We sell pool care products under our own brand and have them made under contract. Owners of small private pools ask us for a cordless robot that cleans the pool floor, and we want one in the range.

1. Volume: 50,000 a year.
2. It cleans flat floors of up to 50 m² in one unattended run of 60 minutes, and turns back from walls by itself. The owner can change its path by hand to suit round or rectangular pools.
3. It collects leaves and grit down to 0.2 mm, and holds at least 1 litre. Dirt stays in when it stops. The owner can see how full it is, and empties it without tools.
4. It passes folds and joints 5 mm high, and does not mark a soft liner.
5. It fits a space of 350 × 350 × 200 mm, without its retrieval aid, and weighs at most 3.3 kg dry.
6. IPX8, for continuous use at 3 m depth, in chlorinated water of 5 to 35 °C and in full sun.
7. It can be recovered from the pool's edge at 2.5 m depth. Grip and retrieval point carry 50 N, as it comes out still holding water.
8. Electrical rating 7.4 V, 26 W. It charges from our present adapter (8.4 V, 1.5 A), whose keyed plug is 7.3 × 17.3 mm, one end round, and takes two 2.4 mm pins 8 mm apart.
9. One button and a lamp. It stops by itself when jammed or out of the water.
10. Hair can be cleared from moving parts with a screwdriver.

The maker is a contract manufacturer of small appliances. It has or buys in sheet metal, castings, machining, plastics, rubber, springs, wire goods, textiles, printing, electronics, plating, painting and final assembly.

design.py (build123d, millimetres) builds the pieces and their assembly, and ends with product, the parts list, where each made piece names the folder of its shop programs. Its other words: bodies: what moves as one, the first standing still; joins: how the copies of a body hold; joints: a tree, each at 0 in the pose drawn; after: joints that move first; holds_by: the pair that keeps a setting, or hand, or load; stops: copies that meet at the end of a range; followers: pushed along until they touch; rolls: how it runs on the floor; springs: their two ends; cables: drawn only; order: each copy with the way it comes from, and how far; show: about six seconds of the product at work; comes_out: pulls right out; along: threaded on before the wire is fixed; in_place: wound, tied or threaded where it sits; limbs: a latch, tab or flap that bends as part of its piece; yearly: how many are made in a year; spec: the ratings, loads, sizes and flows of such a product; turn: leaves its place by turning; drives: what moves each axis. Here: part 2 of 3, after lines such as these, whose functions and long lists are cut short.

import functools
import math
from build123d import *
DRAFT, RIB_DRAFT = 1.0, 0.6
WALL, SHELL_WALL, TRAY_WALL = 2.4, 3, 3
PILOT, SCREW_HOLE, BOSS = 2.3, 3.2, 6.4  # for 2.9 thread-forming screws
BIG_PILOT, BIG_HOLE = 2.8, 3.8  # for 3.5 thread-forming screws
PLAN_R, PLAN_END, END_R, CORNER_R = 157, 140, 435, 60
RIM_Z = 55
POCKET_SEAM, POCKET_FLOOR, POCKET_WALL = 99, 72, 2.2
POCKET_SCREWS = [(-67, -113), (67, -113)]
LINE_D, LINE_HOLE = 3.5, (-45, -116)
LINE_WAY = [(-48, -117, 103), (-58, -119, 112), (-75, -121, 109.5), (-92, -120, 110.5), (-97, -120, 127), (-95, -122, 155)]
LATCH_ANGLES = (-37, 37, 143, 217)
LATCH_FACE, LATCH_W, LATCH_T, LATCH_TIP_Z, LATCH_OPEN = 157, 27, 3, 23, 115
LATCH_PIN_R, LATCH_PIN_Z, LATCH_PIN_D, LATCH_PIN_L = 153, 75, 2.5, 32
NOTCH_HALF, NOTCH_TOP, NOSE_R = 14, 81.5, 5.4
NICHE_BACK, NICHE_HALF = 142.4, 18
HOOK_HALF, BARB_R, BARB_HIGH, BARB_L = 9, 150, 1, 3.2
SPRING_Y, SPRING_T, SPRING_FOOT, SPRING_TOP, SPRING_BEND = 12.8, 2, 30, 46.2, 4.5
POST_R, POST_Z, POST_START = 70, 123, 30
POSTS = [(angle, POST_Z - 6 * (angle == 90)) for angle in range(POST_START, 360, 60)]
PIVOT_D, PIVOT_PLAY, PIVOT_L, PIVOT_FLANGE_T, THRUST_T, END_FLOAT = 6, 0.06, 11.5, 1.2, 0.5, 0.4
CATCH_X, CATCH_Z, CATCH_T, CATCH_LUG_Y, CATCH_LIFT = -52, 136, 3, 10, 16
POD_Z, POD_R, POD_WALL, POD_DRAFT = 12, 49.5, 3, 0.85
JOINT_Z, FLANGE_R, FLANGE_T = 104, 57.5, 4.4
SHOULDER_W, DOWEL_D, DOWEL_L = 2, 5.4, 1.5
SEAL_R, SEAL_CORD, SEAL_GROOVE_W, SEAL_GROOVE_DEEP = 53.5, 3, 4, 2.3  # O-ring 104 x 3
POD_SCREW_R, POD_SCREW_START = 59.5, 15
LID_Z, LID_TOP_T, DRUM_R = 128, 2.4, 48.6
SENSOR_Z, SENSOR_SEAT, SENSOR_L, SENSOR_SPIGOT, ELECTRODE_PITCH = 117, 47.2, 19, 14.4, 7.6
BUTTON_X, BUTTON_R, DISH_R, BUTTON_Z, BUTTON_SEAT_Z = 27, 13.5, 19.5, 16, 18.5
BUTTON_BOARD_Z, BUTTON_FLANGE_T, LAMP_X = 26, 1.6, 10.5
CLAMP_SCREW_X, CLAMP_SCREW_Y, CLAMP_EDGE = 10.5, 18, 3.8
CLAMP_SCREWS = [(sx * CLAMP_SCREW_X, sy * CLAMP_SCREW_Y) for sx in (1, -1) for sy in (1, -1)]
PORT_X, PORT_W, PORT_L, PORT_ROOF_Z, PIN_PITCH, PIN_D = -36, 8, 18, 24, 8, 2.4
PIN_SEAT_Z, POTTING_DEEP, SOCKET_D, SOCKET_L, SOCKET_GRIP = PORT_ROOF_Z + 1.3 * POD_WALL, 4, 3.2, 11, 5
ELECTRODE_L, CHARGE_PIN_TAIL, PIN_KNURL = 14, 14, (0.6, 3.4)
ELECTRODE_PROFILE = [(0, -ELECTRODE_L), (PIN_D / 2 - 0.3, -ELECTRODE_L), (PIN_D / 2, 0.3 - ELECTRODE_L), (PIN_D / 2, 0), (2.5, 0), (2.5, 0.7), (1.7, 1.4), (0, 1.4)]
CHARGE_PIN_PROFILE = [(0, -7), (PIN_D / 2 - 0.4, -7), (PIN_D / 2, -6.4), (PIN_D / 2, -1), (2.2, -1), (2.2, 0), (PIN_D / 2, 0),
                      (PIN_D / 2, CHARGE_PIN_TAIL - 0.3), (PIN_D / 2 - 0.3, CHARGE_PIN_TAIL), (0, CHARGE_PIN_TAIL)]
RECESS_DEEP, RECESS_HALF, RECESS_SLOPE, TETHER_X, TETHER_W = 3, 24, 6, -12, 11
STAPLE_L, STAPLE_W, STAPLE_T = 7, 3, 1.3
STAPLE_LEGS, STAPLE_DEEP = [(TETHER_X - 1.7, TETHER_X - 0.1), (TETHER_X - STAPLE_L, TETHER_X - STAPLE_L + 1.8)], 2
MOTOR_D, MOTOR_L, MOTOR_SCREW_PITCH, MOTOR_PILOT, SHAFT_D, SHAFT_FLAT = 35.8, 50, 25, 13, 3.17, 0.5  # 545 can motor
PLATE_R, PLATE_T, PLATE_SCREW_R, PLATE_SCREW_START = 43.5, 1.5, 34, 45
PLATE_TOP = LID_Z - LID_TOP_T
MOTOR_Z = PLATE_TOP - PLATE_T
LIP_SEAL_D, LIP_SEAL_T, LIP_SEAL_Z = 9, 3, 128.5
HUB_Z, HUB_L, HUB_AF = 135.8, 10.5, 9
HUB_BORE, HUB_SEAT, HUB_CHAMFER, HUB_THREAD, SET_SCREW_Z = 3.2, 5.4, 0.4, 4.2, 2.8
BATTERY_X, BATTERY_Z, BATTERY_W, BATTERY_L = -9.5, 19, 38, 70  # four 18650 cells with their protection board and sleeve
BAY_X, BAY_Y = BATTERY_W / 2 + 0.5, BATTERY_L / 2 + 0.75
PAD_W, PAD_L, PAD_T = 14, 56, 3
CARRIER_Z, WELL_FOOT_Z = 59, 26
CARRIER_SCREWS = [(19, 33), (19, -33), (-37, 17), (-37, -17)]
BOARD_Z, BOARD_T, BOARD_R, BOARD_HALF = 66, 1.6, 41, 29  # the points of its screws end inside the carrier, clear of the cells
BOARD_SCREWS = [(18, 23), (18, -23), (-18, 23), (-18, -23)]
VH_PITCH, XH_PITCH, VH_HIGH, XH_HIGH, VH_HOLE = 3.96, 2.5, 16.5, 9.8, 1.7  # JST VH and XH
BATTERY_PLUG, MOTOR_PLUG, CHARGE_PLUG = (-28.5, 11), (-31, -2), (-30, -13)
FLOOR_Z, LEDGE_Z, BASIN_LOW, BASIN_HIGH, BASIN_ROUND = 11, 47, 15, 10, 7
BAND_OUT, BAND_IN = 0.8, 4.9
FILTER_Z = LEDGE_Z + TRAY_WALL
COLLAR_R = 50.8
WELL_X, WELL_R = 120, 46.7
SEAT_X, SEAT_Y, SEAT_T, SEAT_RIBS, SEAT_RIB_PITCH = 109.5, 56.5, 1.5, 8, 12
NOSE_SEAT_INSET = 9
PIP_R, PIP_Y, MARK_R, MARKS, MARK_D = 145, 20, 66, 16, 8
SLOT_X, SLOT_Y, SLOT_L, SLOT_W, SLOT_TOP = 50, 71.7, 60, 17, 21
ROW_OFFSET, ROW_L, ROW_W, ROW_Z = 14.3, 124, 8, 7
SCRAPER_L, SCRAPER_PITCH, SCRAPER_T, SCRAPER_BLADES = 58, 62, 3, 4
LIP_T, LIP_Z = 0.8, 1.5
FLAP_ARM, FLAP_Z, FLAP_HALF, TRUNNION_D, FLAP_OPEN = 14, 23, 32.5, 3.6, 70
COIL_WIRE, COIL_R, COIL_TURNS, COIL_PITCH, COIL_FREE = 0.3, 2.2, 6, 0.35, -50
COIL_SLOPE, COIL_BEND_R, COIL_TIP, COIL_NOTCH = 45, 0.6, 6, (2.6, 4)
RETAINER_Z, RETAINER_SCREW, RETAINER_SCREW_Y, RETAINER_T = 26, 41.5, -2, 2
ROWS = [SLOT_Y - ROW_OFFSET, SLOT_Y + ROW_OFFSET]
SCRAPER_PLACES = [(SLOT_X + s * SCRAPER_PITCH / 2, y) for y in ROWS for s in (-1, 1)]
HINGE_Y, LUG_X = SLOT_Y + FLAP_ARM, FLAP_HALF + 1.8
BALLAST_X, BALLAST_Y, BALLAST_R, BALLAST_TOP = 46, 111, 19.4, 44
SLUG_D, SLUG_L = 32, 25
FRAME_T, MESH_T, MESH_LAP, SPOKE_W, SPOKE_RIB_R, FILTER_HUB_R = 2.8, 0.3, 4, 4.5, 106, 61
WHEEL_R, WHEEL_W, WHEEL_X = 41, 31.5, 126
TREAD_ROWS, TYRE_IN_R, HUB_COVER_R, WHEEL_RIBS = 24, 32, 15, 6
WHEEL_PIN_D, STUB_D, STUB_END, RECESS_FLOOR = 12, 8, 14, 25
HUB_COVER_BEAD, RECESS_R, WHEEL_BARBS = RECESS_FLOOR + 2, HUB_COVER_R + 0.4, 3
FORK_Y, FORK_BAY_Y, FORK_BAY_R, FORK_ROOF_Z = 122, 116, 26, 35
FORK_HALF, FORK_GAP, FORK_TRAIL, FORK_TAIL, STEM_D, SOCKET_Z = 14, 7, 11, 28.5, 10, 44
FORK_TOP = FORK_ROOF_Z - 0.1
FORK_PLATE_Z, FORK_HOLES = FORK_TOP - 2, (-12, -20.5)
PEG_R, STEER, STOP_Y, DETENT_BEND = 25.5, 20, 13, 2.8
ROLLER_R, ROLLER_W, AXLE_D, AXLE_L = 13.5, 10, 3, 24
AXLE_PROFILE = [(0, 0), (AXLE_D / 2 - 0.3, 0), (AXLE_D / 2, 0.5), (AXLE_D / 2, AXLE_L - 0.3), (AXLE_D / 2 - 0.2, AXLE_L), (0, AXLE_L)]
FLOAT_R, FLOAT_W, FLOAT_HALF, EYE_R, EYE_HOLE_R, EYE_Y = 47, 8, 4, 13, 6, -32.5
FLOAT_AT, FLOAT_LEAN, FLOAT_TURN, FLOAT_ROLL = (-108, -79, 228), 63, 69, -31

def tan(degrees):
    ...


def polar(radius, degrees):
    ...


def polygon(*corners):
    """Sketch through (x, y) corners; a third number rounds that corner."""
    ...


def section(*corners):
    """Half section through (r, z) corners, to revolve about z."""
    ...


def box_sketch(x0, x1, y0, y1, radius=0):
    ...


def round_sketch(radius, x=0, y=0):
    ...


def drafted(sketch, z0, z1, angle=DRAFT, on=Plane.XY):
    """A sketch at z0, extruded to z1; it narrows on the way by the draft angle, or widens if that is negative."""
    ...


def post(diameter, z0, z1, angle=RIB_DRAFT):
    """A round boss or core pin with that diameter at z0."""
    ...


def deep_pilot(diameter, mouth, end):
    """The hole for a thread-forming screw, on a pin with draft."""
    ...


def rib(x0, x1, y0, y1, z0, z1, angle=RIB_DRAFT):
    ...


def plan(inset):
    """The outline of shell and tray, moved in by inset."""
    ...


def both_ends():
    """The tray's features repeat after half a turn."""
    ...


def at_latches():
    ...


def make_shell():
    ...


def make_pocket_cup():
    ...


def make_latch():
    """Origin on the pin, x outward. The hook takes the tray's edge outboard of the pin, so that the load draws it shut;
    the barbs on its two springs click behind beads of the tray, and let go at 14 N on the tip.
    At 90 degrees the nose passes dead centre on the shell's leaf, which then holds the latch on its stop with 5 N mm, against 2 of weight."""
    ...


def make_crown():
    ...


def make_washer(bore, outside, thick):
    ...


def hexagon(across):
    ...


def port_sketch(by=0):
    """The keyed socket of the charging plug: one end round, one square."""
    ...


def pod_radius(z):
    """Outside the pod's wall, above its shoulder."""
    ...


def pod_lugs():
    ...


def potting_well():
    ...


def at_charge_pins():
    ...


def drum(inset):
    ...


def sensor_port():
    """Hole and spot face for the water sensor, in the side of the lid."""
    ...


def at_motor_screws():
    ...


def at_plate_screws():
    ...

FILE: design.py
def make_pod_lid():
    flange = JOINT_Z + POD_WALL
    with BuildPart() as part:
        add(drum(0))
        with BuildSketch(Plane.XY.offset(JOINT_Z)):
            add(pod_lugs())
            with PolarLocations(POST_R - 10, 6, POST_START):
                SlotCenterToCenter(20, 13)
        extrude(amount=POD_WALL)
        with Locations(polar(POD_SCREW_R, POD_SCREW_START + 60)):  # a hollow dowel, so that the base closes one way only
            add(post(DOWEL_D, JOINT_Z, JOINT_Z - DOWEL_L, 5))
            add(post(SCREW_HOLE, JOINT_Z, JOINT_Z - DOWEL_L, 0), mode=Mode.SUBTRACT)
        with PolarLocations(POD_SCREW_R, 6, POD_SCREW_START):
            add(post(BOSS + 0.4, flange, flange + 8))
            add(deep_pilot(PILOT, JOINT_Z, flange + 8), mode=Mode.SUBTRACT)
        # hollow posts that hang the pod from the crown
        for angle, seat in POSTS:
            with Locations(Rot(0, 0, angle) * Pos(POST_R, 0)):
                add(post(11.6, flange, seat + 1, DRAFT))
                add(rib(DRUM_R - POST_R - 1.5, -4.5, -1.2, 1.2, flange, seat - 1))
                add(post(7.6, JOINT_Z, seat - 2, DRAFT), mode=Mode.SUBTRACT)
                add(post(BOSS + 0.3, seat, seat + 1, -15), mode=Mode.SUBTRACT)
                add(post(SCREW_HOLE, seat - 3, seat, 0), mode=Mode.SUBTRACT)
        # two tongues that keep the catch in its lugs
        with Locations((CATCH_X, CATCH_LUG_Y), (CATCH_X, -CATCH_LUG_Y)):
            add(rib(-1.6, -CATCH_X - DRUM_R + 4, -1, 1, LID_Z - 2, flange - 0.5, -RIB_DRAFT))
            add(rib(-1.3, 1.3, -0.9, 0.9, CATCH_Z - CATCH_T / 2 - 0.1, LID_Z - 2, -RIB_DRAFT))
        add(drum(POD_WALL), mode=Mode.SUBTRACT)
        # closed pockets for the heads of the motor screws, and closed bosses for the motor plate: no screw passes through the wall
        with at_motor_screws():
            add(post(10.6, LID_Z, PLATE_TOP + 4.8, 0))
            add(post(6.6, PLATE_TOP, PLATE_TOP + 2.8, 0), mode=Mode.SUBTRACT)
        with at_plate_screws():
            add(post(BOSS + 0.4, LID_Z, PLATE_TOP + 9.2))
            add(post(PILOT, PLATE_TOP, PLATE_TOP + 7.2, 0), mode=Mode.SUBTRACT)
        # spigot into the base, seat of the motor's pilot and seal housing
        r = pod_radius(JOINT_Z - 2.8) - POD_WALL - 0.2
        revolve(section((r - 1.85, JOINT_Z), (r - 1.85, JOINT_Z - 2.8), (r - 0.55, JOINT_Z - 2.8), (r, JOINT_Z - 2), (r, JOINT_Z)), Axis.Z)
        top, seat = LIP_SEAL_Z + 2 * LIP_SEAL_T + 0.6, MOTOR_Z + 3.2
        revolve(section((0, LID_Z), (8.55, LID_Z), (8.5, LIP_SEAL_Z + 0.4), (7.3, LIP_SEAL_Z + 1.4), (7.2, top), (0, top)), Axis.Z)
        bore, pilot = LIP_SEAL_D / 2, MOTOR_PILOT / 2 + 0.05
        revolve(section((0, PLATE_TOP), (pilot + 0.4, PLATE_TOP), (pilot, PLATE_TOP + 0.4), (pilot, seat), (2.2, seat), (2.2, LIP_SEAL_Z), (bore - 0.03, LIP_SEAL_Z), (bore + 0.03, top - 0.5), (bore + 0.4, top), (0, top)), Axis.Z, mode=Mode.SUBTRACT)
        add(sensor_port(), mode=Mode.SUBTRACT)
    return part.part


def make_motor_plate():
    """Carries the motor, and spreads its 10 W through thermal paste over the top of the lid, which the pump's inflow cools."""
    with BuildPart() as part:
        with BuildSketch():
            Circle(PLATE_R)
            Circle(MOTOR_PILOT / 2 + 0.1, mode=Mode.SUBTRACT)
            for places in (at_motor_screws, at_plate_screws):
                with places():
                    Circle(SCREW_HOLE / 2, mode=Mode.SUBTRACT)
        extrude(amount=PLATE_T)
    return part.part


def sensor_bore():
    return post(11.8, -2.8, SENSOR_L - 4)


def make_sensor_housing():
    """Origin on its shoulder, z outward."""
    r = SENSOR_SPIGOT / 2
    with BuildPart() as part:
        revolve(section((0, -2.8), (r - 0.4, -2.8), (r, -2.4), (r, 0), (8.4, 0), (8.7, SENSOR_L - 2), (0, SENSOR_L - 2)), Axis.Z)
        with BuildSketch(Plane.XY.offset(SENSOR_L - 2)):
            SlotOverall(26, 18)
        extrude(amount=2)
        add(sensor_bore(), mode=Mode.SUBTRACT)
        add(rib(-1, 1, 0, 10, SENSOR_L - 1.2, SENSOR_L + 1, -5), mode=Mode.SUBTRACT)  # drains the face between the electrodes
        with PolarLocations(ELECTRODE_PITCH / 2, 2):
            add(post(PIN_D + 0.06, SENSOR_L - 5, SENSOR_L, 0), mode=Mode.SUBTRACT)
    return part.part


def make_electrode():
    with BuildPart() as part:
        revolve(section(*ELECTRODE_PROFILE), Axis.Z)
    return part.part


def make_charge_pin():
    """Origin on its collar, which lies on the wet side and takes the push of the plug; the knurl above it takes the pull."""
    with BuildPart() as part:
        revolve(section(*CHARGE_PIN_PROFILE), Axis.Z)
    return part.part


def make_port_potting():
    with BuildPart() as part:
        add(potting_well())
        with at_charge_pins():
            add(post(PIN_D, PIN_SEAT_Z, PIN_SEAT_Z + POTTING_DEEP, 0), mode=Mode.SUBTRACT)
    return part.part


def make_sensor_potting():
    with BuildPart() as part:
        add(sensor_bore())
        add(post(SENSOR_SPIGOT, SENSOR_L - 4 - POTTING_DEEP, SENSOR_L, 0), mode=Mode.INTERSECT)
        with PolarLocations(ELECTRODE_PITCH / 2, 2):
            add(post(PIN_D, 0, SENSOR_L, 0), mode=Mode.SUBTRACT)
    return part.part


def make_pin_socket():
    """Crimped on its lead and pushed onto a pin, which its two jaws grip; origin at the tip of that pin."""
    r, bore, end = SOCKET_D / 2, PIN_D / 2 - 0.02, SOCKET_L - SOCKET_GRIP
    with BuildPart() as part:
        revolve(section((bore + 0.2, -SOCKET_GRIP), (r, -SOCKET_GRIP), (r, 1), (1.1, 2), (1.1, end), (0, end), (0, 0), (bore, 0), (bore, 0.3 - SOCKET_GRIP)), Axis.Z)
        add(rib(-0.25, 0.25, -r, r, -SOCKET_GRIP, 0, 0), mode=Mode.SUBTRACT)
    return part.part


def make_button():
    """Origin on the outer face. The thin ring round the key flexes; the bead under the flange is the seal, squeezed 26%."""
    seat, r = BUTTON_SEAT_Z - BUTTON_Z, BUTTON_R - 0.1
    with BuildPart() as part:
        bead = [(r + 1.1, seat), (r + 1.5, seat - 0.55), (r + 2.1, seat - 0.55), (r + 2.5, seat)]
        revolve(section((0, -1.6), (3.8, -1.6, 1.2), (4.4, 1.4), (7, 1.4), (8, 0), (r, 0, 0.6), (r, seat), *bead, (r + 3.4, seat), (r + 3.4, seat + BUTTON_FLANGE_T), (7, seat + BUTTON_FLANGE_T), (6.4, 2.4), (2, 2.4), (1.8, 4.9), (0, 4.9)), Axis.Z)
        with Locations((LAMP_X, 0)):  # the lamp shows through this dimple
            add(post(2, 0, 0.8, 10), mode=Mode.SUBTRACT)
    return part.part


def clamp_sketch():
    x, y = CLAMP_SCREW_X + CLAMP_EDGE, CLAMP_SCREW_Y + CLAMP_EDGE
    return box_sketch(-x, x, -y, y, CLAMP_EDGE)


def make_button_clamp():
    """Origin where the button board lies on it. Four screws hold its floor on the bead, and against the water's pressure on the button."""
    foot = BUTTON_SEAT_Z + BUTTON_FLANGE_T - BUTTON_BOARD_Z
    with BuildPart() as part:
        add(post(2 * BUTTON_R + 7.4, 0, foot, DRAFT))
        extrude(clamp_sketch(), amount=2, dir=(0, 0, -1))
        add(post(2 * BUTTON_R + 2.2, 0, foot + 2.2, DRAFT), mode=Mode.SUBTRACT)
        add(post(10.4, 0, foot, 0), mode=Mode.SUBTRACT)
        with Locations((LAMP_X, 0)):  # window for the lamp
            add(post(4, 0, foot, 0), mode=Mode.SUBTRACT)
        with Locations(*CLAMP_SCREWS):
            add(post(SCREW_HOLE, 0, -2, 0), mode=Mode.SUBTRACT)
    return part.part


def make_button_board():
    with BuildPart() as part:
        with BuildSketch():
            add(clamp_sketch())
            with Locations(*CLAMP_SCREWS):
                Circle(SCREW_HOLE / 2, mode=Mode.SUBTRACT)
        extrude(amount=BOARD_T)
    return part.part


def make_tact_switch():
    with BuildPart() as part:
        Box(6, 6, 3.5, align=(Align.CENTER, Align.CENTER, Align.MIN))
        add(post(3.5, 3.5, 5, 0))
    return part.part


def cover_reliefs():
    """Room for a fingernail over the tip of each wing."""
    top = POD_Z + RECESS_DEEP
    return [rib(-POD_R, PORT_X + 6, side * (PORT_L / 2 + 1), side * 20, top - 1.2, top, 0) for side in (1, -1)]


def make_port_cover():
    """Only the rib of its plug touches the socket. The end of its tether is a loop round a leg of the staple."""
    top = POD_Z + RECESS_DEEP
    with BuildPart() as part:
        with BuildSketch(Plane.XY.offset(top)):
            add(polygon((PORT_X + 4.6, -13.5, 5), (PORT_X + 4.6, 13.5, 5), (PORT_X - 7, 13.5, 5.5), (PORT_X - 10, 0, 20), (PORT_X - 7, -13.5, 5.5)))
            add(box_sketch(PORT_X, TETHER_X - 0.4, -TETHER_W / 2, TETHER_W / 2))
            for x0, x1 in STAPLE_LEGS:
                add(box_sketch(x0 - 0.1, x1 + 0.1, -STAPLE_W / 2 - 0.2, STAPLE_W / 2 + 0.2), mode=Mode.SUBTRACT)
        extrude(amount=-2.6)
        add(rib(TETHER_X - STAPLE_L, TETHER_X, -STAPLE_W / 2 - 0.2, STAPLE_W / 2 + 0.2, POD_Z, POD_Z + STAPLE_T + 0.1, 0), mode=Mode.SUBTRACT)
        add(cover_reliefs(), mode=Mode.SUBTRACT)
        add(drafted(port_sketch(-0.15), top, top + 5))
        add(drafted(port_sketch(0.25), top + 2, top + 3, 25))  # sealing rib
        with at_charge_pins():
            add(post(PIN_D + 0.6, top + 5, top + 1, 0), mode=Mode.SUBTRACT)
    return part.part


def make_tether_staple():
    """Cemented into the pod, over the end of the tether."""
    with BuildPart() as part:
        add(rib(STAPLE_LEGS[1][0], STAPLE_LEGS[0][1], -STAPLE_W / 2, STAPLE_W / 2, POD_Z, POD_Z + STAPLE_T, 0))
        for x0, x1 in STAPLE_LEGS:
            add(rib(x0, x1, -STAPLE_W / 2, STAPLE_W / 2, POD_Z + STAPLE_T, POD_Z + RECESS_DEEP + STAPLE_DEEP))
    return part.part


def make_carrier():
    top = CARRIER_Z + 2
    with BuildPart() as part:
        with BuildSketch(Plane.XY.offset(CARRIER_Z)):
            Circle(POD_R - 2.6)
            with PolarLocations(POD_R - 3, 3, 0, 270):  # ways for the leads
                RectangleRounded(16, 15, 3, mode=Mode.SUBTRACT)
        extrude(amount=2)
        with Locations(*CARRIER_SCREWS):
            add(post(10.8, CARRIER_Z, WELL_FOOT_Z, RIB_DRAFT))
            add(post(7.4, top, WELL_FOOT_Z + 2, RIB_DRAFT), mode=Mode.SUBTRACT)
            add(post(SCREW_HOLE, WELL_FOOT_Z, WELL_FOOT_Z + 3, 0), mode=Mode.SUBTRACT)
        # fence round the battery, with a lead-in at its foot
        foot = CARRIER_Z - 18
        with Locations((BATTERY_X, 0)):
            with both_ends():
                add(rib(BAY_X, BAY_X + 2.2, -9, 9, CARRIER_Z, foot))
            for side in (1, -1):
                add(rib(-11, 1, side * BAY_Y, side * (BAY_Y + 2.2), CARRIER_Z, foot))
            add(rib(-BAY_X - 1.1, BAY_X + 1.1, -BAY_Y - 1.1, BAY_Y + 1.1, foot, foot + 4, 15), mode=Mode.SUBTRACT)
        r = BOSS / 2
        with Locations(*BOARD_SCREWS):  # bosses with a rounded root
            add(Solid.revolve(section((0, top - 1), (r + 1.5, top - 1), (r + 1.5, top), (r, top, 1), (r - (BOARD_Z - top) * tan(DRAFT), BOARD_Z), (0, BOARD_Z)), 360, Axis.Z))
            add(post(PILOT, CARRIER_Z, BOARD_Z, 0), mode=Mode.SUBTRACT)
    return part.part


def make_main_board():
    with BuildPart() as part:
        with BuildSketch():
            Circle(BOARD_R)
            Rectangle(2 * BOARD_R + 2, 2 * BOARD_HALF, mode=Mode.INTERSECT)
            with Locations(*BOARD_SCREWS):
                Circle(SCREW_HOLE / 2, mode=Mode.SUBTRACT)
            for plug, ways in ((BATTERY_PLUG, 3), (MOTOR_PLUG, 2)):
                with Locations(plug):
                    with GridLocations(0, VH_PITCH, 1, ways):
                        Circle(VH_HOLE / 2, mode=Mode.SUBTRACT)
        extrude(amount=BOARD_T)
    return part.part


def make_battery_pad():
    with BuildPart() as part:
        extrude(box_sketch(-PAD_W / 2, PAD_W / 2, -PAD_L / 2, PAD_L / 2, 3), amount=PAD_T, dir=(0, 0, 1))
    return part.part


def make_battery():
    with BuildPart() as part:
        Box(BATTERY_W, BATTERY_L, BATTERY_W, align=(Align.CENTER, Align.CENTER, Align.MIN))
        fillet(part.edges().filter_by(Axis.Y), 9)
    return part.part


def make_motor():
    """Origin on the mounting face."""
    r, bore = MOTOR_D / 2, SHAFT_D / 2 + 0.03
    with BuildPart() as part:
        revolve(section((bore, 3), (MOTOR_PILOT / 2, 3), (MOTOR_PILOT / 2, 0), (r, 0, 1), (r, -MOTOR_L, 0.5), (6.5, -MOTOR_L), (6.5, -MOTOR_L - 3.5), (bore, -MOTOR_L - 3.5)), Axis.Z)
        add(post(24, -6, 4 - MOTOR_L, 0), mode=Mode.SUBTRACT)
        with PolarLocations(MOTOR_SCREW_PITCH / 2, 2):
            add(post(3, 0, -4, 0), mode=Mode.SUBTRACT)
        with PolarLocations(14, 2, 90):
            add(rib(-0.3, 0.3, -2, 2, -MOTOR_L, -MOTOR_L - 4.5, 0))
    return part.part


def make_motor_shaft():
    """Its flat begins above the seals."""
    end = HUB_Z + HUB_SEAT - MOTOR_Z
    with BuildPart() as part:
        add(post(SHAFT_D, -MOTOR_L - 3, end, 0))
        chamfer(part.edges().group_by(Axis.Z)[-1], 0.35)
        add(rib(-2, 2, SHAFT_D / 2 - SHAFT_FLAT, 2, end - HUB_SEAT + 1, end, 0), mode=Mode.SUBTRACT)
        add(post(23, -6.2, 12 - MOTOR_L, 0))
        add(post(9, 12 - MOTOR_L, 4.2 - MOTOR_L, 0))
    return part.part


def make_lip_seal():
    lip, r = SHAFT_D / 2 - 0.1, LIP_SEAL_D / 2 + 0.13
    with BuildPart() as part:
        revolve(section((2.1, 0), (r, 0), (r, LIP_SEAL_T), (r - 1, LIP_SEAL_T), (r - 1, 1), (2.8, 1), (2.4, 2.6), (lip + 0.3, 2.6), (lip, 2)), Axis.Z)
    return part.part


def make_o_ring():
    with BuildPart() as part:
        Torus(SEAL_R, SEAL_CORD / 2)
    return part.part


def make_plug(ways, pitch, deep, high):
    """A keyed wire-to-board plug in its header; the row of pins lies along y."""
    half = (ways - 1) * pitch / 2 + (1.95 if pitch == VH_PITCH else 2.45)
    with BuildPart() as part:
        add(rib(-deep / 2, deep / 2, -half, half, 0, 0.65 * high, 0))
        add(rib(1 - deep / 2, deep / 2 - 0.8, 0.6 - half, half - 0.6, 0.65 * high, high, 0))
        add(rib(0.2 - deep / 2, 1 - deep / 2, -1, 1, 0.65 * high, high - 1, 0))
    return part.part


# ============================================================ tray
def well_sketch(radius):
    """Side view of a wheel well: round over the axle, spreading a little below it."""
    side = Vector(*polar(radius, 2)) + Vector(0, WHEEL_R)
    foot = Vector(side.X + (side.Y + 20) * tan(2), -20)
    with BuildSketch() as sketch:
        with BuildLine():
            ThreePointArc(side, (0, WHEEL_R + radius), (-side.X, side.Y))
            Polyline(side, foot, (-foot.X, foot.Y), (-side.X, side.Y))
        make_face()
    return sketch.sketch.face()


def wheel_well():
    return drafted(well_sketch(WELL_R - 0.4), WELL_X, PLAN_R + 60, -RIB_DRAFT, Plane.YZ)


def fender(inset):
    """The wheel well with a wall of that thickness round it."""
    with BuildPart() as part:
        add(drafted(well_sketch(WELL_R + inset), WELL_X - 8, PLAN_R + 5, 0, Plane.YZ))
        add(rib(WELL_X - 1.25 * inset, PLAN_R + 20, -70, 70, -21, 100, RIB_DRAFT), mode=Mode.INTERSECT)
    return part.part


def bay_sketch(radius, mouth=0):
    """Plan of the recess that a fork swings in; its mouth opens toward the ballast pockets."""
    with BuildSketch() as sketch:
        with BuildLine():
            ThreePointArc((radius, FORK_BAY_Y), (0, FORK_BAY_Y - radius), (-radius, FORK_BAY_Y))
            side = [(radius, FORK_BAY_Y), *([(radius + mouth, FORK_BAY_Y + 0.4 * mouth)] if mouth else []), (radius + mouth, PLAN_END + 10)]
            Polyline(*side, *[(-x, y) for x, y in side[::-1]])
        make_face()
    return sketch.sketch.face()


def fork_bay(inset):
    return drafted(bay_sketch(FORK_BAY_R + inset, 16), FORK_ROOF_Z + inset, 0, -DRAFT)


def at_ballast():
    return GridLocations(2 * BALLAST_X, 2 * BALLAST_Y, 2, 2)


def ballast_bore(inset, top):
    return post(2 * (BALLAST_R - inset), FLOOR_Z + inset, top, -DRAFT)


@functools.cache
def basin(inset):
    """The tub of the tray with its bulges and recesses, moved in by inset; it reaches up through the ledge."""
    floor, top = FLOOR_Z + inset, LEDGE_Z + inset
    lean = math.degrees(math.atan((BASIN_LOW - BASIN_HIGH) / (LEDGE_Z - FLOOR_Z)))
    with BuildPart() as noses:
        with both_ends():
            add(drafted(bay_sketch(FORK_BAY_R + 2.6 - 1.3 * inset), top, FORK_ROOF_Z + inset))
        add(drafted(plan(BAND_OUT + 0.4 + 1.4 * inset), top, FLOOR_Z), mode=Mode.INTERSECT)
    with BuildPart() as bulge:
        add(ballast_bore(inset, top))
        fillet(bulge.edges().group_by(Axis.Z)[0], max(2 - inset, 0.3))
    with BuildPart() as part:
        add(drafted(plan(BASIN_LOW + inset * 0.87), floor, top, -lean))
        fillet(part.edges().group_by(Axis.Z)[0], BASIN_ROUND - inset)
        add(noses.part)
        with both_ends():
            add(fork_bay(inset), mode=Mode.SUBTRACT)
            if inset:
                add(fender(inset), mode=Mode.SUBTRACT)
        with at_ballast():
            add(bulge.part)
    return part.part


def slot_sketch(by=0):
    x, y = SLOT_L / 2 + by, SLOT_W / 2 + by
    return box_sketch(SLOT_X - x, SLOT_X + x, SLOT_Y - y, SLOT_Y + y, 3 + by)


def collar_bore(by=0):
    return post(2 * (COLLAR_R + by), FILTER_Z, 0, -DRAFT)


def stub_axle():
    """Stub axle with four gussets and the pilot hole of its screw; z along the axle, from the wall of the well."""
    end, thrust = WHEEL_X + STUB_END - WELL_X, WHEEL_X + 2 - WELL_X
    with BuildPart() as part:
        add(post(STUB_D, end, -0.5, -RIB_DRAFT))
        with BuildPart(mode=Mode.PRIVATE) as gusset:
            add(rib(2, 14, -1, 1, -0.5, thrust))
            revolve(section((0, -0.5), (13, -0.5), (8, thrust), (0, thrust)), Axis.Z, mode=Mode.INTERSECT)
        with PolarLocations(0, 4):
            add(gusset.part)
        add(deep_pilot(BIG_PILOT, end, 0), mode=Mode.SUBTRACT)
    return part.part

def nose_seat():
    with BuildPart() as part:
        add(drafted(plan(NOSE_SEAT_INSET), FILTER_Z, FORK_ROOF_Z, -RIB_DRAFT))
        add(drafted(plan(NOSE_SEAT_INSET + SEAT_T), FILTER_Z, FORK_ROOF_Z, RIB_DRAFT), mode=Mode.SUBTRACT)
        add(rib(-FORK_BAY_R - 1, FORK_BAY_R + 1, FORK_BAY_Y, PLAN_END, FORK_ROOF_Z, FILTER_Z, 0), mode=Mode.INTERSECT)
    return part.part


def make_tray():
    floor = FLOOR_Z + TRAY_WALL
    with BuildPart() as rim:
        add(drafted(plan(BAND_OUT), LEDGE_Z, RIM_Z))
        add(drafted(plan(SHELL_WALL + 0.3), RIM_Z, RIM_Z + 2.8, 3))
        add(drafted(plan(BAND_IN + 0.2), FILTER_Z, RIM_Z + 3, -DRAFT), mode=Mode.SUBTRACT)
        with at_latches():
            add(rib(NICHE_BACK, PLAN_R + 2, -NICHE_HALF - 0.5, NICHE_HALF + 0.5, RIM_Z, RIM_Z + 3, 0), mode=Mode.SUBTRACT)
            add(rib(PLAN_R - 5, PLAN_R - 2.5, -NOTCH_HALF - 1, NOTCH_HALF + 1, FILTER_Z, RIM_Z, DRAFT))
            for side in (1, -1):  # these centre the filter, and close the slot round it under the niche's walls
                add(rib(PLAN_R - 6.5, PLAN_R - 4, side * (NOTCH_HALF + 1), side * (NICHE_HALF - 1), FILTER_Z, RIM_Z, DRAFT))
            add(rib(LATCH_FACE - TRAY_WALL - 0.4, PLAN_R + 2, -NOTCH_HALF, NOTCH_HALF, LEDGE_Z, RIM_Z + 1, -DRAFT), mode=Mode.SUBTRACT)
    with BuildPart() as fenders:
        with both_ends():
            add(fender(TRAY_WALL))
        add(drafted(plan(BAND_OUT + 0.1), LEDGE_Z, 100), mode=Mode.INTERSECT)
    with BuildPart() as room:
        add(basin(TRAY_WALL - 0.5))
        add(drafted(plan(BAND_IN), FILTER_Z - 1, FILTER_Z + 1, 0))
    with BuildPart() as seats:  # walls that carry the ledge on round the fenders and across the bays, so that the filter lies on it all round
        with both_ends():
            add(rib(SEAT_X, SEAT_X + SEAT_T, -SEAT_Y, SEAT_Y, FILTER_Z, floor - 0.5, -RIB_DRAFT))
            for side in (1, -1):
                add(rib(SEAT_X + 0.3, PLAN_R, side * (SEAT_Y - SEAT_T), side * SEAT_Y, FILTER_Z, floor - 0.5, -RIB_DRAFT))
            with GridLocations(0, SEAT_RIB_PITCH, 1, SEAT_RIBS):
                add(rib(SEAT_X + 1, WELL_X, -0.6, 0.6, FILTER_Z, floor - 0.5, -RIB_DRAFT))
            add(nose_seat())
        add(room.part, mode=Mode.INTERSECT)
    with BuildPart() as part:
        # holders for the scrapers under the floor, a wall across their outer ends, and a rim round the inlet
        with both_ends():
            add(rib(SLOT_X + ROW_L / 2 - 2.4, SLOT_X + ROW_L / 2 - 0.4, *ROWS, ROW_Z, 26, -DRAFT))
            add(drafted(slot_sketch(2), FLOOR_Z - 1, FLOOR_Z + 1, 0))
            for y in ROWS:
                add(drafted(box_sketch(SLOT_X - ROW_L / 2, SLOT_X + ROW_L / 2, y - ROW_W / 2, y + ROW_W / 2, 1.5), ROW_Z, 26, -DRAFT))
            add(fork_bay(0.5), mode=Mode.SUBTRACT)
        add(basin(0))
        add(rim.part)
        add(fenders.part)
        # cheeks beside each latch, and the beads that its springs catch behind
        crest, behind = SPRING_Y + 0.1, BARB_R + BARB_HIGH - 0.1
        bead = [(behind - 1.6, crest + 1.6), (behind, crest), (behind + 0.6, crest), (behind + 2.6, crest + 1.6)]
        with at_latches():
            for side in (1, -1):
                add(rib(PLAN_R - 14, PLAN_R - 2.4, side * NOTCH_HALF, side * (NOTCH_HALF + 2), LEDGE_Z, LEDGE_Z - 9))
                add(drafted(polygon(*[(x, side * y) for x, y in bead]), LEDGE_Z, LEDGE_Z - 8, RIB_DRAFT))
        with at_latches():
            with GridLocations(0, 2 * PIP_Y, 1, 2):
                add(post(4, LEDGE_Z + 0.5, LEDGE_Z - 6, DRAFT).moved(Pos(PIP_R, 0)))
        add(basin(TRAY_WALL), mode=Mode.SUBTRACT)
        add(seats.part)
        with both_ends():
            add(wheel_well(), mode=Mode.SUBTRACT)
            add(stub_axle().moved(Location((WELL_X, 0, WHEEL_R), (0, 90, 0))))
        # collar round the pod
        add(post(2 * COLLAR_R + 4, FILTER_Z, floor - 0.5, -DRAFT))
        with PolarLocations(0, 6):
            add(rib(COLLAR_R + 1, COLLAR_R + 6, -0.7, 0.7, FILTER_Z, floor - 0.5, -RIB_DRAFT))
        add(collar_bore(), mode=Mode.SUBTRACT)
        with Locations(*[place for place in (polar(MARK_R, (k + 0.5) * 360 / MARKS) for k in range(MARKS)) if abs(place[1]) < ROWS[0]]):  # pads for the ejector pins
            add(post(MARK_D, floor - 0.5, floor + 0.3, 0))
        with at_ballast():
            add(post(2 * BALLAST_R - 0.2, floor - 0.2, BALLAST_TOP, RIB_DRAFT))
            add(ballast_bore(TRAY_WALL, FILTER_Z), mode=Mode.SUBTRACT)
        with both_ends():
            # inlet with the lugs of its flap and the bosses of the retainer
            add(drafted(slot_sketch(2), SLOT_TOP, floor - 0.5, -DRAFT))
            add(drafted(slot_sketch(), SLOT_TOP + 1, ROW_Z - 1, -DRAFT), mode=Mode.SUBTRACT)
            with Locations((SLOT_X - LUG_X, HINGE_Y), (SLOT_X + LUG_X, HINGE_Y)):
                add(rib(-1.2, 1.2, -4, 4, RETAINER_Z, floor - 0.5, -RIB_DRAFT))
                add(rib(-2, 2, -TRUNNION_D / 2 - 0.15, TRUNNION_D / 2 + 0.15, FLAP_Z - TRUNNION_D / 2 - 0.15, RETAINER_Z + 1, -DRAFT), mode=Mode.SUBTRACT)
            with Locations(*[(SLOT_X + s * RETAINER_SCREW, HINGE_Y + RETAINER_SCREW_Y) for s in (1, -1)]):
                add(post(BOSS, RETAINER_Z, floor - 0.5, -RIB_DRAFT))
                add(deep_pilot(PILOT, RETAINER_Z, RETAINER_Z - 10), mode=Mode.SUBTRACT)
            with Locations(*SCRAPER_PLACES):
                add(rib(-SCRAPER_L / 2, SCRAPER_L / 2, -SCRAPER_T / 2, SCRAPER_T / 2, FLOOR_Z, ROW_Z - 1, -RIB_DRAFT), mode=Mode.SUBTRACT)
            # socket of the fork, three holes for its peg and two stop posts
            with Locations((0, FORK_Y)):
                add(post(STEM_D + 5.6, FORK_ROOF_Z + 1, SOCKET_Z, DRAFT))
                with PolarLocations(0, 3, 180, 270):
                    add(rib(STEM_D / 2 + 1, STEM_D + 4, -0.7, 0.7, SOCKET_Z - 1, FORK_ROOF_Z + 2, -DRAFT))
                add(post(STEM_D + 0.4, FORK_ROOF_Z, SOCKET_Z), mode=Mode.SUBTRACT)
                with Locations(*[polar(PEG_R, a - 90) for a in (-STEER, 0, STEER)]):
                    add(post(3.2, FORK_ROOF_Z, FORK_ROOF_Z + 1.2, 20), mode=Mode.SUBTRACT)
                x, y = tuple(Vector(FORK_HALF + 2, STOP_Y).rotate(Axis.Z, -STEER))[:2]
                with Locations((x, y), (-x, y)):
                    add(post(4, FORK_ROOF_Z + 0.5, FORK_ROOF_Z - 2.4, 0))
    return part.part


def make_scraper():
    """Origin at the bottom of its groove. The lips are thin enough to fold over a leaf or a crease of the liner: a row of eight takes under 1 N."""
    pitch, spine = SCRAPER_L / SCRAPER_BLADES, ROW_Z - FLOOR_Z
    with BuildPart() as part:
        add(rib(-SCRAPER_L / 2 - 0.2, SCRAPER_L / 2 + 0.2, -SCRAPER_T / 2 - 0.2, SCRAPER_T / 2 + 0.2, spine, 0))
        add(rib(0.5 - SCRAPER_L / 2, SCRAPER_L / 2 - 0.5, -SCRAPER_T / 2 - 0.4, SCRAPER_T / 2 + 0.4, -2, -0.6, 12))  # barb
        with GridLocations(pitch, 0, SCRAPER_BLADES, 1):
            add(rib(0.5 - pitch / 2, pitch / 2 - 0.5, -LIP_T / 2, LIP_T / 2, spine, LIP_Z - FLOOR_Z, 0.8))
    return part.part


def make_flap():
    """Origin on its hinge; it lies toward -y on the inlet."""
    low = SLOT_TOP - FLAP_Z
    with BuildPart() as part:
        extrude(Pos(0, 0, low) * polygon((-FLAP_HALF, 0), (-FLAP_HALF, -FLAP_ARM - SLOT_W / 2 - 2, 4), (FLAP_HALF, -FLAP_ARM - SLOT_W / 2 - 2, 4), (FLAP_HALF, 0)), amount=2.4, dir=(0, 0, 1))
        add(rib(FLAP_HALF - COIL_NOTCH[0], FLAP_HALF, -COIL_NOTCH[1], 0, low, -low, 0), mode=Mode.SUBTRACT)  # room for the spring
        Cylinder(TRUNNION_D / 2, 2 * FLAP_HALF + 7.4, rotation=(0, 90, 0))
    return part.part


def coil_legs():
    """The flap spring's two straight lengths beside its coil: up to the flap, and down to the floor of the tray."""
    slope, wire = math.radians(COIL_SLOPE), COIL_WIRE / 2
    start = -COIL_R * math.cos(slope)
    up = SLOT_TOP + 2.4 - FLAP_Z + wire - COIL_BEND_R * (1 - math.cos(slope)) - start
    down = start - (FLOOR_Z + TRAY_WALL - FLAP_Z + wire * math.cos(slope))
    return up / math.sin(slope), down / math.sin(slope)


def coil_path():
    """From the tip on the flap to the tip on the floor, in the flap's coordinates."""
    up, down = coil_legs()
    out, along = (Vector(0, -1, 0).rotate(Axis.X, angle) for angle in (90 - COIL_SLOPE, 180 - COIL_SLOPE))
    centre = Vector(FLAP_HALF - COIL_NOTCH[0] + COIL_WIRE, 0, 0)
    coil = Plane(centre, x_dir=out, z_dir=(1, 0, 0)) * Edge.make_helix(COIL_PITCH, COIL_TURNS * COIL_PITCH, COIL_R)
    knee = coil @ 0 - along * up
    bend = Edge.make_tangent_arc(knee, -along, knee + out * COIL_BEND_R + Vector(0, 0, COIL_BEND_R))
    return [Edge.make_line(bend @ 1, bend @ 1 - Vector(0, COIL_TIP, 0)), bend, Edge.make_line(knee, coil @ 0), coil, Edge.make_line(coil @ 1, coil @ 1 + along * down)]


def make_flap_spring():
    """Shuts the flap at any tilt: 0.8 N mm when shut, 1.9 when open."""
    *legs, coil, foot = coil_path()
    r, x0, x1 = COIL_WIRE / 2, (coil @ 0).X, (coil @ 1).X
    with BuildPart() as part:
        revolve(box_sketch(x0 - r - 0.02, x1 + r + 0.02, COIL_R - r - 0.02, COIL_R + r + 0.02), Axis.X)
        for edge in (*legs, foot):
            sweep(Plane(edge @ 0, z_dir=edge % 0) * round_sketch(r), edge)
    return part.part


def make_flap_retainer():
    """Origin on the lugs, over the hinge. Its front edge stops the flap."""
    rise = RETAINER_Z - FLAP_Z
    edge = -(rise - (SLOT_TOP + 2.4 - FLAP_Z) / math.cos(math.radians(FLAP_OPEN))) / tan(FLAP_OPEN)
    with BuildPart() as part:
        with BuildSketch():
            half = [(FLAP_HALF + 0.4, edge), (FLAP_HALF + 0.4, -5.4, 1), (RETAINER_SCREW + 3.4, -5.4, 3), (RETAINER_SCREW + 3.4, 1.2, 3), (FLAP_HALF + 2, 4, 2)]
            add(polygon(*half, *[(-c[0], *c[1:]) for c in half[::-1]]))
            with Locations((-RETAINER_SCREW, RETAINER_SCREW_Y), (RETAINER_SCREW, RETAINER_SCREW_Y)):
                Circle(SCREW_HOLE / 2, mode=Mode.SUBTRACT)
        extrude(amount=RETAINER_T)
        with PolarLocations(LUG_X, 2):  # keys that close the forked lugs over the trunnions
            add(rib(-1.2, 1.2, -TRUNNION_D / 2, TRUNNION_D / 2, 0, TRUNNION_D / 2 + 0.15 - rise, 0))
    return part.part


def make_ballast_slug():
    with BuildPart() as part:
        add(post(SLUG_D, 0, SLUG_L, 0))
    return part.part


def make_ballast_cap():
    """Origin on the slug."""
    high = BALLAST_TOP + 2 - FLOOR_Z - TRAY_WALL - SLUG_L
    r = BALLAST_R - TRAY_WALL + SLUG_L * tan(DRAFT) - 0.06
    with BuildPart() as part:
        add(post(2 * r, 0, high, -DRAFT))
        chamfer(part.edges().group_by(Axis.Z)[0], 0.5)
        add(post(2 * r - 4.4, 0, high - 1.8, RIB_DRAFT), mode=Mode.SUBTRACT)
    return part.part


def filter_window(by=0):
    """The opening that the mesh covers, before the spokes divide it."""
    with BuildSketch() as sketch:
        add(plan(21 - by))
        add(polygon((109 + by, -PLAN_R), (109 + by, PLAN_R), (-98 - by, PLAN_R), (-98 - by, 30 + by / 2), (-91 - by, 22 + by / 2), (-91 - by, -22 - by / 2), (-98 - by, -30 - by / 2), (-98 - by, -PLAN_R)), mode=Mode.INTERSECT)
        with PolarLocations(FORK_BAY_Y + 3, 2, 90):
            Circle(FORK_BAY_R + 6 - by, mode=Mode.SUBTRACT)
        Circle(FILTER_HUB_R - by, mode=Mode.SUBTRACT)
    return sketch.sketch.face()


def filter_sketch(by=0):
    with BuildSketch() as sketch:
        add(plan(BAND_IN + 1 + by))
        with both_ends():
            add(box_sketch(WELL_X - 3.5 - by, PLAN_R, -WELL_R - 3.3 - by, WELL_R + 3.3 + by), mode=Mode.SUBTRACT)
    return sketch.sketch.face()


def make_filter_mesh():
    with BuildPart() as part:
        extrude(filter_window(MESH_LAP), amount=MESH_T, dir=(0, 0, 1))
    return part.part


def make_filter_frame(pocket=True):
    """Origin on its underside."""
    high, bore = RIM_Z - FILTER_Z - 0.1, COLLAR_R - 0.2
    with BuildPart() as part:
        add(drafted(filter_sketch(), 0, high))
        add(drafted(filter_sketch(2), FRAME_T, high + 1, -DRAFT), mode=Mode.SUBTRACT)
        with BuildSketch():
            add(filter_window())
            Rectangle(2 * PLAN_R, SPOKE_W, mode=Mode.SUBTRACT)
            Rectangle(SPOKE_W, 2 * PLAN_R, mode=Mode.SUBTRACT)
        extrude(amount=FRAME_T, mode=Mode.SUBTRACT)
        if pocket:
            add(make_filter_mesh().moved(Pos(0, 0, FRAME_T - MESH_T)), mode=Mode.SUBTRACT)
        with PolarLocations(0, 4):  # a rib under each spoke
            add(rib(COLLAR_R + 7, SPOKE_RIB_R, -0.7, 0.7, 0, -2))
        with at_latches():  # the shell's niches close on these
            add(rib(NICHE_BACK - 2, NICHE_BACK + 0.3, -NICHE_HALF, NICHE_HALF, FRAME_T, high))
            for side in (1, -1):
                add(rib(NICHE_BACK - 1, PLAN_R - 7.6, side * (NOTCH_HALF + 1), side * (NICHE_HALF - 0.7), FRAME_T, high))
        hub = RIM_Z - FILTER_Z
        add(post(2 * bore + 5.4, FRAME_T, hub, DRAFT))
        revolve(section((0, 0), (bore, 0), (bore + 0.1, hub - 0.5), (bore + 0.4, hub), (0, hub)), Axis.Z, mode=Mode.SUBTRACT)
    return part.part


# ============================================================ wheels
def wheel_pin_bore(by=0):
    return post(WHEEL_PIN_D + 0.5 + by, RECESS_FLOOR + 0.1, 0, 0.55)


def barb_window():
    """The way through the floor of the hub recess by which the core reaches the back of a barb."""
    with BuildPart() as part:
        add(rib(HUB_COVER_R - 2, RECESS_R + 1, -3.5, 3.5, RECESS_FLOOR - 3, HUB_COVER_BEAD + 0.55, DRAFT))
        add(post(2 * RECESS_R + 0.1, RECESS_FLOOR - 3, WHEEL_W, RIB_DRAFT), mode=Mode.INTERSECT)
    return part.part


@functools.cache
def make_wheel():
    """Origin on the inner side, z outward."""
    face, r = WHEEL_W - 0.4, RECESS_R
    with BuildPart() as part:
        revolve(section((0, WHEEL_W), (r, WHEEL_W), (TYRE_IN_R, face), (TYRE_IN_R, face - WALL), (r + 2.2, face - WALL), (r + 2.1, RECESS_FLOOR - 2.2), (8.4, RECESS_FLOOR - 2.2), (8.1, 2.4), (0, 2.4)), Axis.Z)
        revolve(section((34.3, face), (36.3, face), (36, 2), (34.6, 2)), Axis.Z)
        with PolarLocations(0, WHEEL_RIBS):
            add(rib(7, 35.4, -1, 1, face - WALL + 0.1, 4))
        add(post(2 * r, RECESS_FLOOR, WHEEL_W, -RIB_DRAFT), mode=Mode.SUBTRACT)
        # three barbs hold the hub cover, whose ring bends between them
        catch = HUB_COVER_BEAD + 0.55
        barb = section((r + 0.3, catch), (r + 0.3, catch + 2.4), (r - 0.6, catch + 0.5), (r - 0.6, catch))
        with PolarLocations(0, WHEEL_BARBS, 180 / WHEEL_RIBS):
            add(barb_window(), mode=Mode.SUBTRACT)
            add(Solid.revolve(Rot(0, 0, -10) * barb, 20, Axis.Z))
        add(wheel_pin_bore(), mode=Mode.SUBTRACT)
    return part.part


def make_tyre():
    middle, shoulder, face = WHEEL_W / 2, WHEEL_R - 1.9, WHEEL_W - 0.4
    with BuildPart() as part:
        with BuildSketch(Plane.XZ) as half:
            with BuildLine():
                ThreePointArc((shoulder, 0), (WHEEL_R, middle), (shoulder, face))
                Polyline((shoulder, face), (TYRE_IN_R, face), (TYRE_IN_R, face - WALL), (TYRE_IN_R + 0.5, 0), (shoulder, 0))
            make_face()
            fillet(half.vertices().group_by(Axis.X)[-1], 1)
        revolve(axis=Axis.Z)
        with PolarLocations(0, TREAD_ROWS):
            for way in (1, -1):
                add(rib(WHEEL_R - 1.4, WHEEL_R + 2, -2, 2, middle + 3.2 * way, middle + 18 * way, -DRAFT), mode=Mode.SUBTRACT)
        add(make_wheel(), mode=Mode.SUBTRACT)
    return part.part


def make_wheel_pin():
    """In the wheel's coordinates."""
    top = RECESS_FLOOR + 0.3
    with BuildPart() as part:
        add(post(WHEEL_PIN_D + 0.2, top, 2.2, 0.55))
        add(post(17, top, top + 2, 0))
        add(post(STUB_D + 0.1, STUB_END, 2, -RIB_DRAFT), mode=Mode.SUBTRACT)
        add(post(7.4, STUB_END + 2.5, top + 2, -RIB_DRAFT), mode=Mode.SUBTRACT)
        add(post(BIG_HOLE, STUB_END, STUB_END + 3, 0), mode=Mode.SUBTRACT)
    return part.part


def make_hub_cover():
    """In the wheel's coordinates."""
    r, bead, top = HUB_COVER_R - 0.2, HUB_COVER_BEAD, WHEEL_W
    with BuildPart() as part:
        revolve(section((0, top), (10, top), (10.2, top - 0.3), (10.8, top - 0.3), (11, top), (r - 0.3, top, 0.6), (r - 0.1, bead + 0.45), (r + 0.5, bead + 0.45), (r + 0.5, bead - 0.3), (r - 0.3, RECESS_FLOOR), (r - 1.3, RECESS_FLOOR), (r - 1.5, top - 1.7), (0, top - 1.7)), Axis.Z)
    return part.part


def leg_sketch(inset):
    """Side view of a fork leg, x toward the roller."""
    r = 5.4 - inset
    with BuildSketch() as sketch:
        add(polygon((FORK_TRAIL + r + 0.3, FORK_PLATE_Z - inset), (-5 + 1.4 * inset, FORK_PLATE_Z - inset), (FORK_TRAIL - 0.85 * r, ROLLER_R - 0.5 * r), (FORK_TRAIL + r - 0.02, ROLLER_R)))
        add(round_sketch(r, FORK_TRAIL, ROLLER_R))
    return sketch.sketch.face()


def leg_pocket(boss=True):
    """The pocket and the axle hole in the outside of a leg."""
    with BuildPart() as part:
        add(drafted(leg_sketch(1.6), FORK_GAP + 2.2, FORK_HALF + 40, -RIB_DRAFT, Plane.YZ))
        with Locations(Plane.YZ.location * Pos(FORK_TRAIL, ROLLER_R)):
            if boss:
                add(post(8.6, FORK_GAP + 2, FORK_HALF + 1, DRAFT), mode=Mode.SUBTRACT)
            add(post(AXLE_D - 0.06, FORK_GAP - 1, FORK_HALF + 41, 0))
    return part.part


def tail_sketch(inset=0):
    x, y = FORK_HALF - inset, inset - FORK_TAIL
    return polygon((x, FORK_TRAIL + 5.7), (-x, FORK_TRAIL + 5.7), (-x, y + 3, 4 - inset), (0, y - 0.5, 20), (x, y + 3, 4 - inset))


def make_fork():
    """Origin on the floor under its stem, y toward the roller."""
    with BuildPart() as leg:
        add(drafted(leg_sketch(0), FORK_GAP - 1, FORK_HALF + 1, 0, Plane.YZ))
        add(rib(FORK_GAP - 0.2, FORK_HALF, -20, 20, FORK_PLATE_Z, 0), mode=Mode.INTERSECT)
        add(leg_pocket(), mode=Mode.SUBTRACT)
    with BuildPart() as part:
        add(drafted(tail_sketch(), FORK_TOP, FORK_PLATE_Z - 0.5, 0.55))
        add(drafted(tail_sketch(1.5), FORK_PLATE_Z, 0, 0), mode=Mode.SUBTRACT)
        add(rib(-FORK_HALF - 1, FORK_HALF + 1, -4, 20, FORK_PLATE_Z, 0, 0), mode=Mode.SUBTRACT)
        add(post(2 * FORK_HALF + 3, FORK_TOP, FORK_PLATE_Z, 0))
        add(leg.part)
        add(mirror(leg.part, Plane.YZ, mode=Mode.PRIVATE))
        add(post(STEM_D + 0.2, FORK_TOP, SOCKET_Z + 0.15))
        add(post(BIG_PILOT, SOCKET_Z + 1, FORK_TOP - 0.2, 0), mode=Mode.SUBTRACT)
        with Locations(*[(0, y) for y in FORK_HOLES]):
            add(post(5, FORK_TOP, FORK_PLATE_Z, 0), mode=Mode.SUBTRACT)
        with Locations((0, -PEG_R)):  # detent peg
            add(post(3, FORK_TOP, FORK_TOP + 0.9, 42))
    return part.part


def make_roller_axle():
    """Knurled at the end that goes in last."""
    with BuildPart() as part:
        revolve(section(*AXLE_PROFILE), Axis.Z)
    return part.part


def make_roller():
    half, hub = ROLLER_W / 2, FORK_GAP - 0.4
    with BuildPart() as part:
        revolve(section((0, -hub), (3.6, -hub), (3.7, -1), (8.6, -1), (8.8, -half), (ROLLER_R - 0.05, -half, 4.6), (ROLLER_R, 0), (ROLLER_R - 0.05, half, 4.6), (8.8, half), (8.6, 1), (3.7, 1), (3.6, hub), (0, hub)), Axis.Z)
        with PolarLocations(0, 5):
            for way in (1, -1):
                add(rib(3, 9.4, -0.8, 0.8, 0.5 * way, (half - 0.6) * way))
        add(post(AXLE_D + 0.2, -hub, hub, 0), mode=Mode.SUBTRACT)
    return part.part


# ============================================================ float
@functools.cache
def float_body(inset):
    """One half of the hollow ring and its eye, moved in by inset; origin on the weld."""
    with BuildSketch() as sketch:
        Circle(FLOAT_R - inset)
        Circle(FLOAT_R - FLOAT_W + inset, mode=Mode.SUBTRACT)
        add(Pos(0, EYE_Y) * Rot(0, 0, -90) * round_sketch(EYE_R - inset))
        fillet(sketch.vertices().filter_by(lambda v: v.Y < -1), 3 + inset)
        add(round_sketch(EYE_HOLE_R + inset, 0, EYE_Y), mode=Mode.SUBTRACT)
    with BuildPart() as part:
        add(drafted(sketch.sketch.face(), 0, FLOAT_HALF - inset))
        fillet(part.edges().group_by(Axis.Z)[-1], 2.4 - inset)
    return part.part


def make_float_half():
    middle = FLOAT_R - FLOAT_W / 2
    with BuildPart() as part:
        add(float_body(0))
        add(float_body(1.6), mode=Mode.SUBTRACT)
        # a peg and a socket locate the two halves
        with PolarLocations(middle, 2):
            add(post(5.4, 0, FLOAT_HALF - 1.2, 0))
        with Locations((middle, 0)):
            add(post(2.4, 0, -2, 0))
        with Locations((-middle, 0)):
            add(post(2.5, 0, 2.4, 0), mode=Mode.SUBTRACT)
    return part.part


def knot(turns):
    """Turns of line round its own standing part; origin at the first turn's face."""
    pitch = reach = 0.85 * LINE_D
    with BuildPart() as part:
        with BuildSketch(Plane.XZ):
            with Locations(*[(reach, LINE_D / 2 + k * pitch) for k in range(turns)]):
                Circle(LINE_D / 2)
            add(box_sketch(0, reach, 0.4, LINE_D + (turns - 1) * pitch - 0.4))
        revolve(axis=Axis.Z)
    return part.part


def make_line():
    """In the robot's coordinates: knotted over and under the floor of the pocket, and hitched through the eye of the float."""
    r, under = LINE_D / 2, POCKET_FLOOR - POCKET_WALL
    hitch = FLOAT * Location((0, -FLOAT_R - 1.5, 0), (90, 0, 0))
    along = (hitch * Pos(0, 0, 1)).position - hitch.position
    with BuildPart() as part:
        with BuildLine() as way:
            Line((*LINE_HOLE, under - 2), (*LINE_HOLE, POCKET_FLOOR + 10))
            Spline((*LINE_HOLE, POCKET_FLOOR + 10), *LINE_WAY, hitch.position + along * 12, tangents=((0, 0, 1), -along), tangent_scalars=(1, 1))
            Line(hitch.position + along * 12, hitch.position + along * 6)
        sweep(Pos(*LINE_HOLE, under - 2) * round_sketch(r), way.wire())
        for place, turns in ((Pos(*LINE_HOLE, under) * DOWN, 2), (Pos(*LINE_HOLE, POCKET_FLOOR), 1), (hitch, 3)):
            add(place * knot(turns))
        loop = box_sketch(-FLOAT_R - r, EYE_Y - EYE_HOLE_R + r, -FLOAT_HALF - r, FLOAT_HALF + r, 2.2 + r).outer_wire().moved(Plane.YZ.location)
        add(FLOAT * Solid.sweep(Plane(loop @ 0, z_dir=loop % 0) * round_sketch(r), loop))
        add(hitch * Location((0, 0, 4.7), (0, 105, 0)) * post(LINE_D - 0.4, 0, 11, 0))
    return part.part


# ============================================================ standard parts
def make_screw(d, length, head_d, head_h, point):
    """Pan head screw with a cross recess; origin under the head."""
    with BuildPart() as part:
        revolve(section((0, -length), (0.1 * d if point > 1 else d / 2 - point, -length), (d / 2, point - length), (d / 2, 0), (head_d / 2, 0), (head_d / 2, 0.55 * head_h), (0.32 * head_d, head_h), (0, head_h)), Axis.Z)
        with PolarLocations(0, 2, 0, 180):
            add(rib(-0.27 * head_d, 0.27 * head_d, -0.35, 0.35, head_h, 0.4 * head_h, 0), mode=Mode.SUBTRACT)
    return part.part


def make_set_screw(d, length):
    """Origin on its socket end."""
    with BuildPart() as part:
        revolve(section((0, -length), (0.38 * d, -length), (d / 2, 0.12 * d - length), (d / 2, 0), (0, 0)), Axis.Z)
        add(drafted(hexagon(d / 2), 0, -0.4 * d, 0), mode=Mode.SUBTRACT)
    return part.part


def make_dowel(d, length):
    with BuildPart() as part:
        add(post(d, 0, length, 0))
        chamfer(part.edges().filter_by(GeomType.CIRCLE), d / 10)
    return part.part


# ============================================================ assembly
DOWN = Rot(180, 0, 0)
ENDS = [Rot(0, 0, 0), Rot(0, 0, 180)]
LATCHES = [Rot(0, 0, a) * Pos(LATCH_PIN_R, 0, LATCH_PIN_Z) for a in LATCH_ANGLES]
WHEELS = [end * Location((WHEEL_X, 0, WHEEL_R), (0, 90, 0)) for end in ENDS]
FORKS = [end * Pos(0, FORK_Y, 0) for end in ENDS]
ROLLERS = [fork * Location((0, FORK_TRAIL, ROLLER_R), (0, 90, 0)) for fork in FORKS]
FLAPS = [end * Pos(SLOT_X, HINGE_Y, FLAP_Z) for end in ENDS]
BALLAST = [Pos(sx * BALLAST_X, sy * BALLAST_Y, FLOOR_Z + TRAY_WALL) for sx in (1, -1) for sy in (1, -1)]
SENSOR = Location((SENSOR_SEAT, 0, SENSOR_Z), (0, 90, 0))
BUTTON_BOARD = Pos(BUTTON_X, 0, BUTTON_BOARD_Z + BOARD_T) * DOWN
FLOAT = Pos(FLOAT_AT) * Rot(0, 0, FLOAT_TURN) * Rot(FLOAT_LEAN, 0, 0) * Rot(0, 0, FLOAT_ROLL)
BOARD_TOP = BOARD_Z + BOARD_T
CATCH = Pos(CATCH_X, 0, CATCH_Z)
CHARGE_PINS = [Pos(PORT_X, s * PIN_PITCH / 2, PORT_ROOF_Z) for s in (1, -1)]
ELECTRODES = [SENSOR * Pos(s * ELECTRODE_PITCH / 2, 0, SENSOR_L) for s in (1, -1)]
SOCKETS = [*(pin * Pos(0, 0, CHARGE_PIN_TAIL) for pin in CHARGE_PINS), *(pin * Pos(0, 0, -ELECTRODE_L) * DOWN for pin in ELECTRODES)]

if __name__ == "__main__":
    screw, long_screw, short_screw, pivot_screw = (make_screw(2.9, length, 5.5, 2.4, 2.3) for length in (9.5, 13, 8, 19))
    fork_screw, wheel_screw = (make_screw(3.5, length, 6.6, 2.9, 2.8) for length in (9.5, 13))
    machine_screw, socket = make_screw(3, 5, 5.6, 2.4, 0.36), make_pin_socket()
    latch, latch_pin, axle = make_latch(), make_dowel(LATCH_PIN_D, LATCH_PIN_L), make_roller_axle()
    wheel, tyre, wheel_pin, hub_cover = make_wheel(), make_tyre(), make_wheel_pin(), make_hub_cover()
    fork, roller, fork_washer = make_fork(), make_roller(), make_washer(3.7, 14, 1)
    scraper, flap, flap_spring, retainer = make_scraper(), make_flap(), make_flap_spring(), make_flap_retainer()
    slug, ballast_cap, float_half = make_ballast_slug(), make_ballast_cap(), make_float_half()
    thrust_washer, lip_seal = make_washer(PIVOT_D + 0.2, 12, THRUST_T), make_lip_seal()
    electrode, charge_pin = make_electrode(), make_charge_pin()
    small_plug = make_plug(2, XH_PITCH, 5.75, XH_HIGH)

    assembly = Compound(children=[
        Location() * make_tray(),  # Tray-1
        *[end * Pos(x, y, FLOOR_Z) * scraper for end in ENDS for x, y in SCRAPER_PLACES],  # Scraper
        *[place * slug for place in BALLAST],  # Ballast slug
        *[place * Pos(0, 0, SLUG_L) * ballast_cap for place in BALLAST],  # Ballast cap
        *[place * flap for place in FLAPS],  # Flap
        *[place * flap_spring for place in FLAPS],  # Flap spring
        *[place * Pos(0, 0, RETAINER_Z - FLAP_Z) * retainer for place in FLAPS],  # Flap retainer
        *[place * Pos(s * RETAINER_SCREW, RETAINER_SCREW_Y, RETAINER_Z - FLAP_Z + RETAINER_T) * screw for place in FLAPS for s in (1, -1)],  # Retainer screw
        *[place * wheel for place in WHEELS],  # Wheel
        *[place * tyre for place in WHEELS],  # Tyre
        *[place * wheel_pin for place in WHEELS],  # Wheel pin
        *[place * Pos(0, 0, STUB_END + 2.5) * wheel_screw for place in WHEELS],  # Wheel screw
        *[place * hub_cover for place in WHEELS],  # Hub cover
        *[place * fork for place in FORKS],  # Fork
        *[place * Pos(0, 0, SOCKET_Z + 0.15) * fork_washer for place in FORKS],  # Fork washer
        *[place * Pos(0, 0, SOCKET_Z + 1.15) * fork_screw for place in FORKS],  # Fork screw
        *[place * roller for place in ROLLERS],  # Roller
        *[place * Pos(0, 0, -AXLE_L / 2) * axle for place in ROLLERS],  # Roller axle
        Pos(0, 0, FILTER_Z) * make_filter_frame(),  # Filter frame-1
        Pos(0, 0, FILTER_Z + FRAME_T - MESH_T) * make_filter_mesh(),  # Filter mesh-1
        Location() * make_shell(),  # Shell-1
        Location() * make_pocket_cup(),  # Pocket cup-1
        *[Pos(x, y, POCKET_SEAM - POCKET_WALL) * DOWN * screw for x, y in POCKET_SCREWS],  # Pocket screw
        *[place * latch for place in LATCHES],  # Latch
        *[place * Location((0, LATCH_PIN_L / 2, 0), (90, 0, 0)) * latch_pin for place in LATCHES],  # Latch pin
        Location() * make_crown(),  # Crown-1
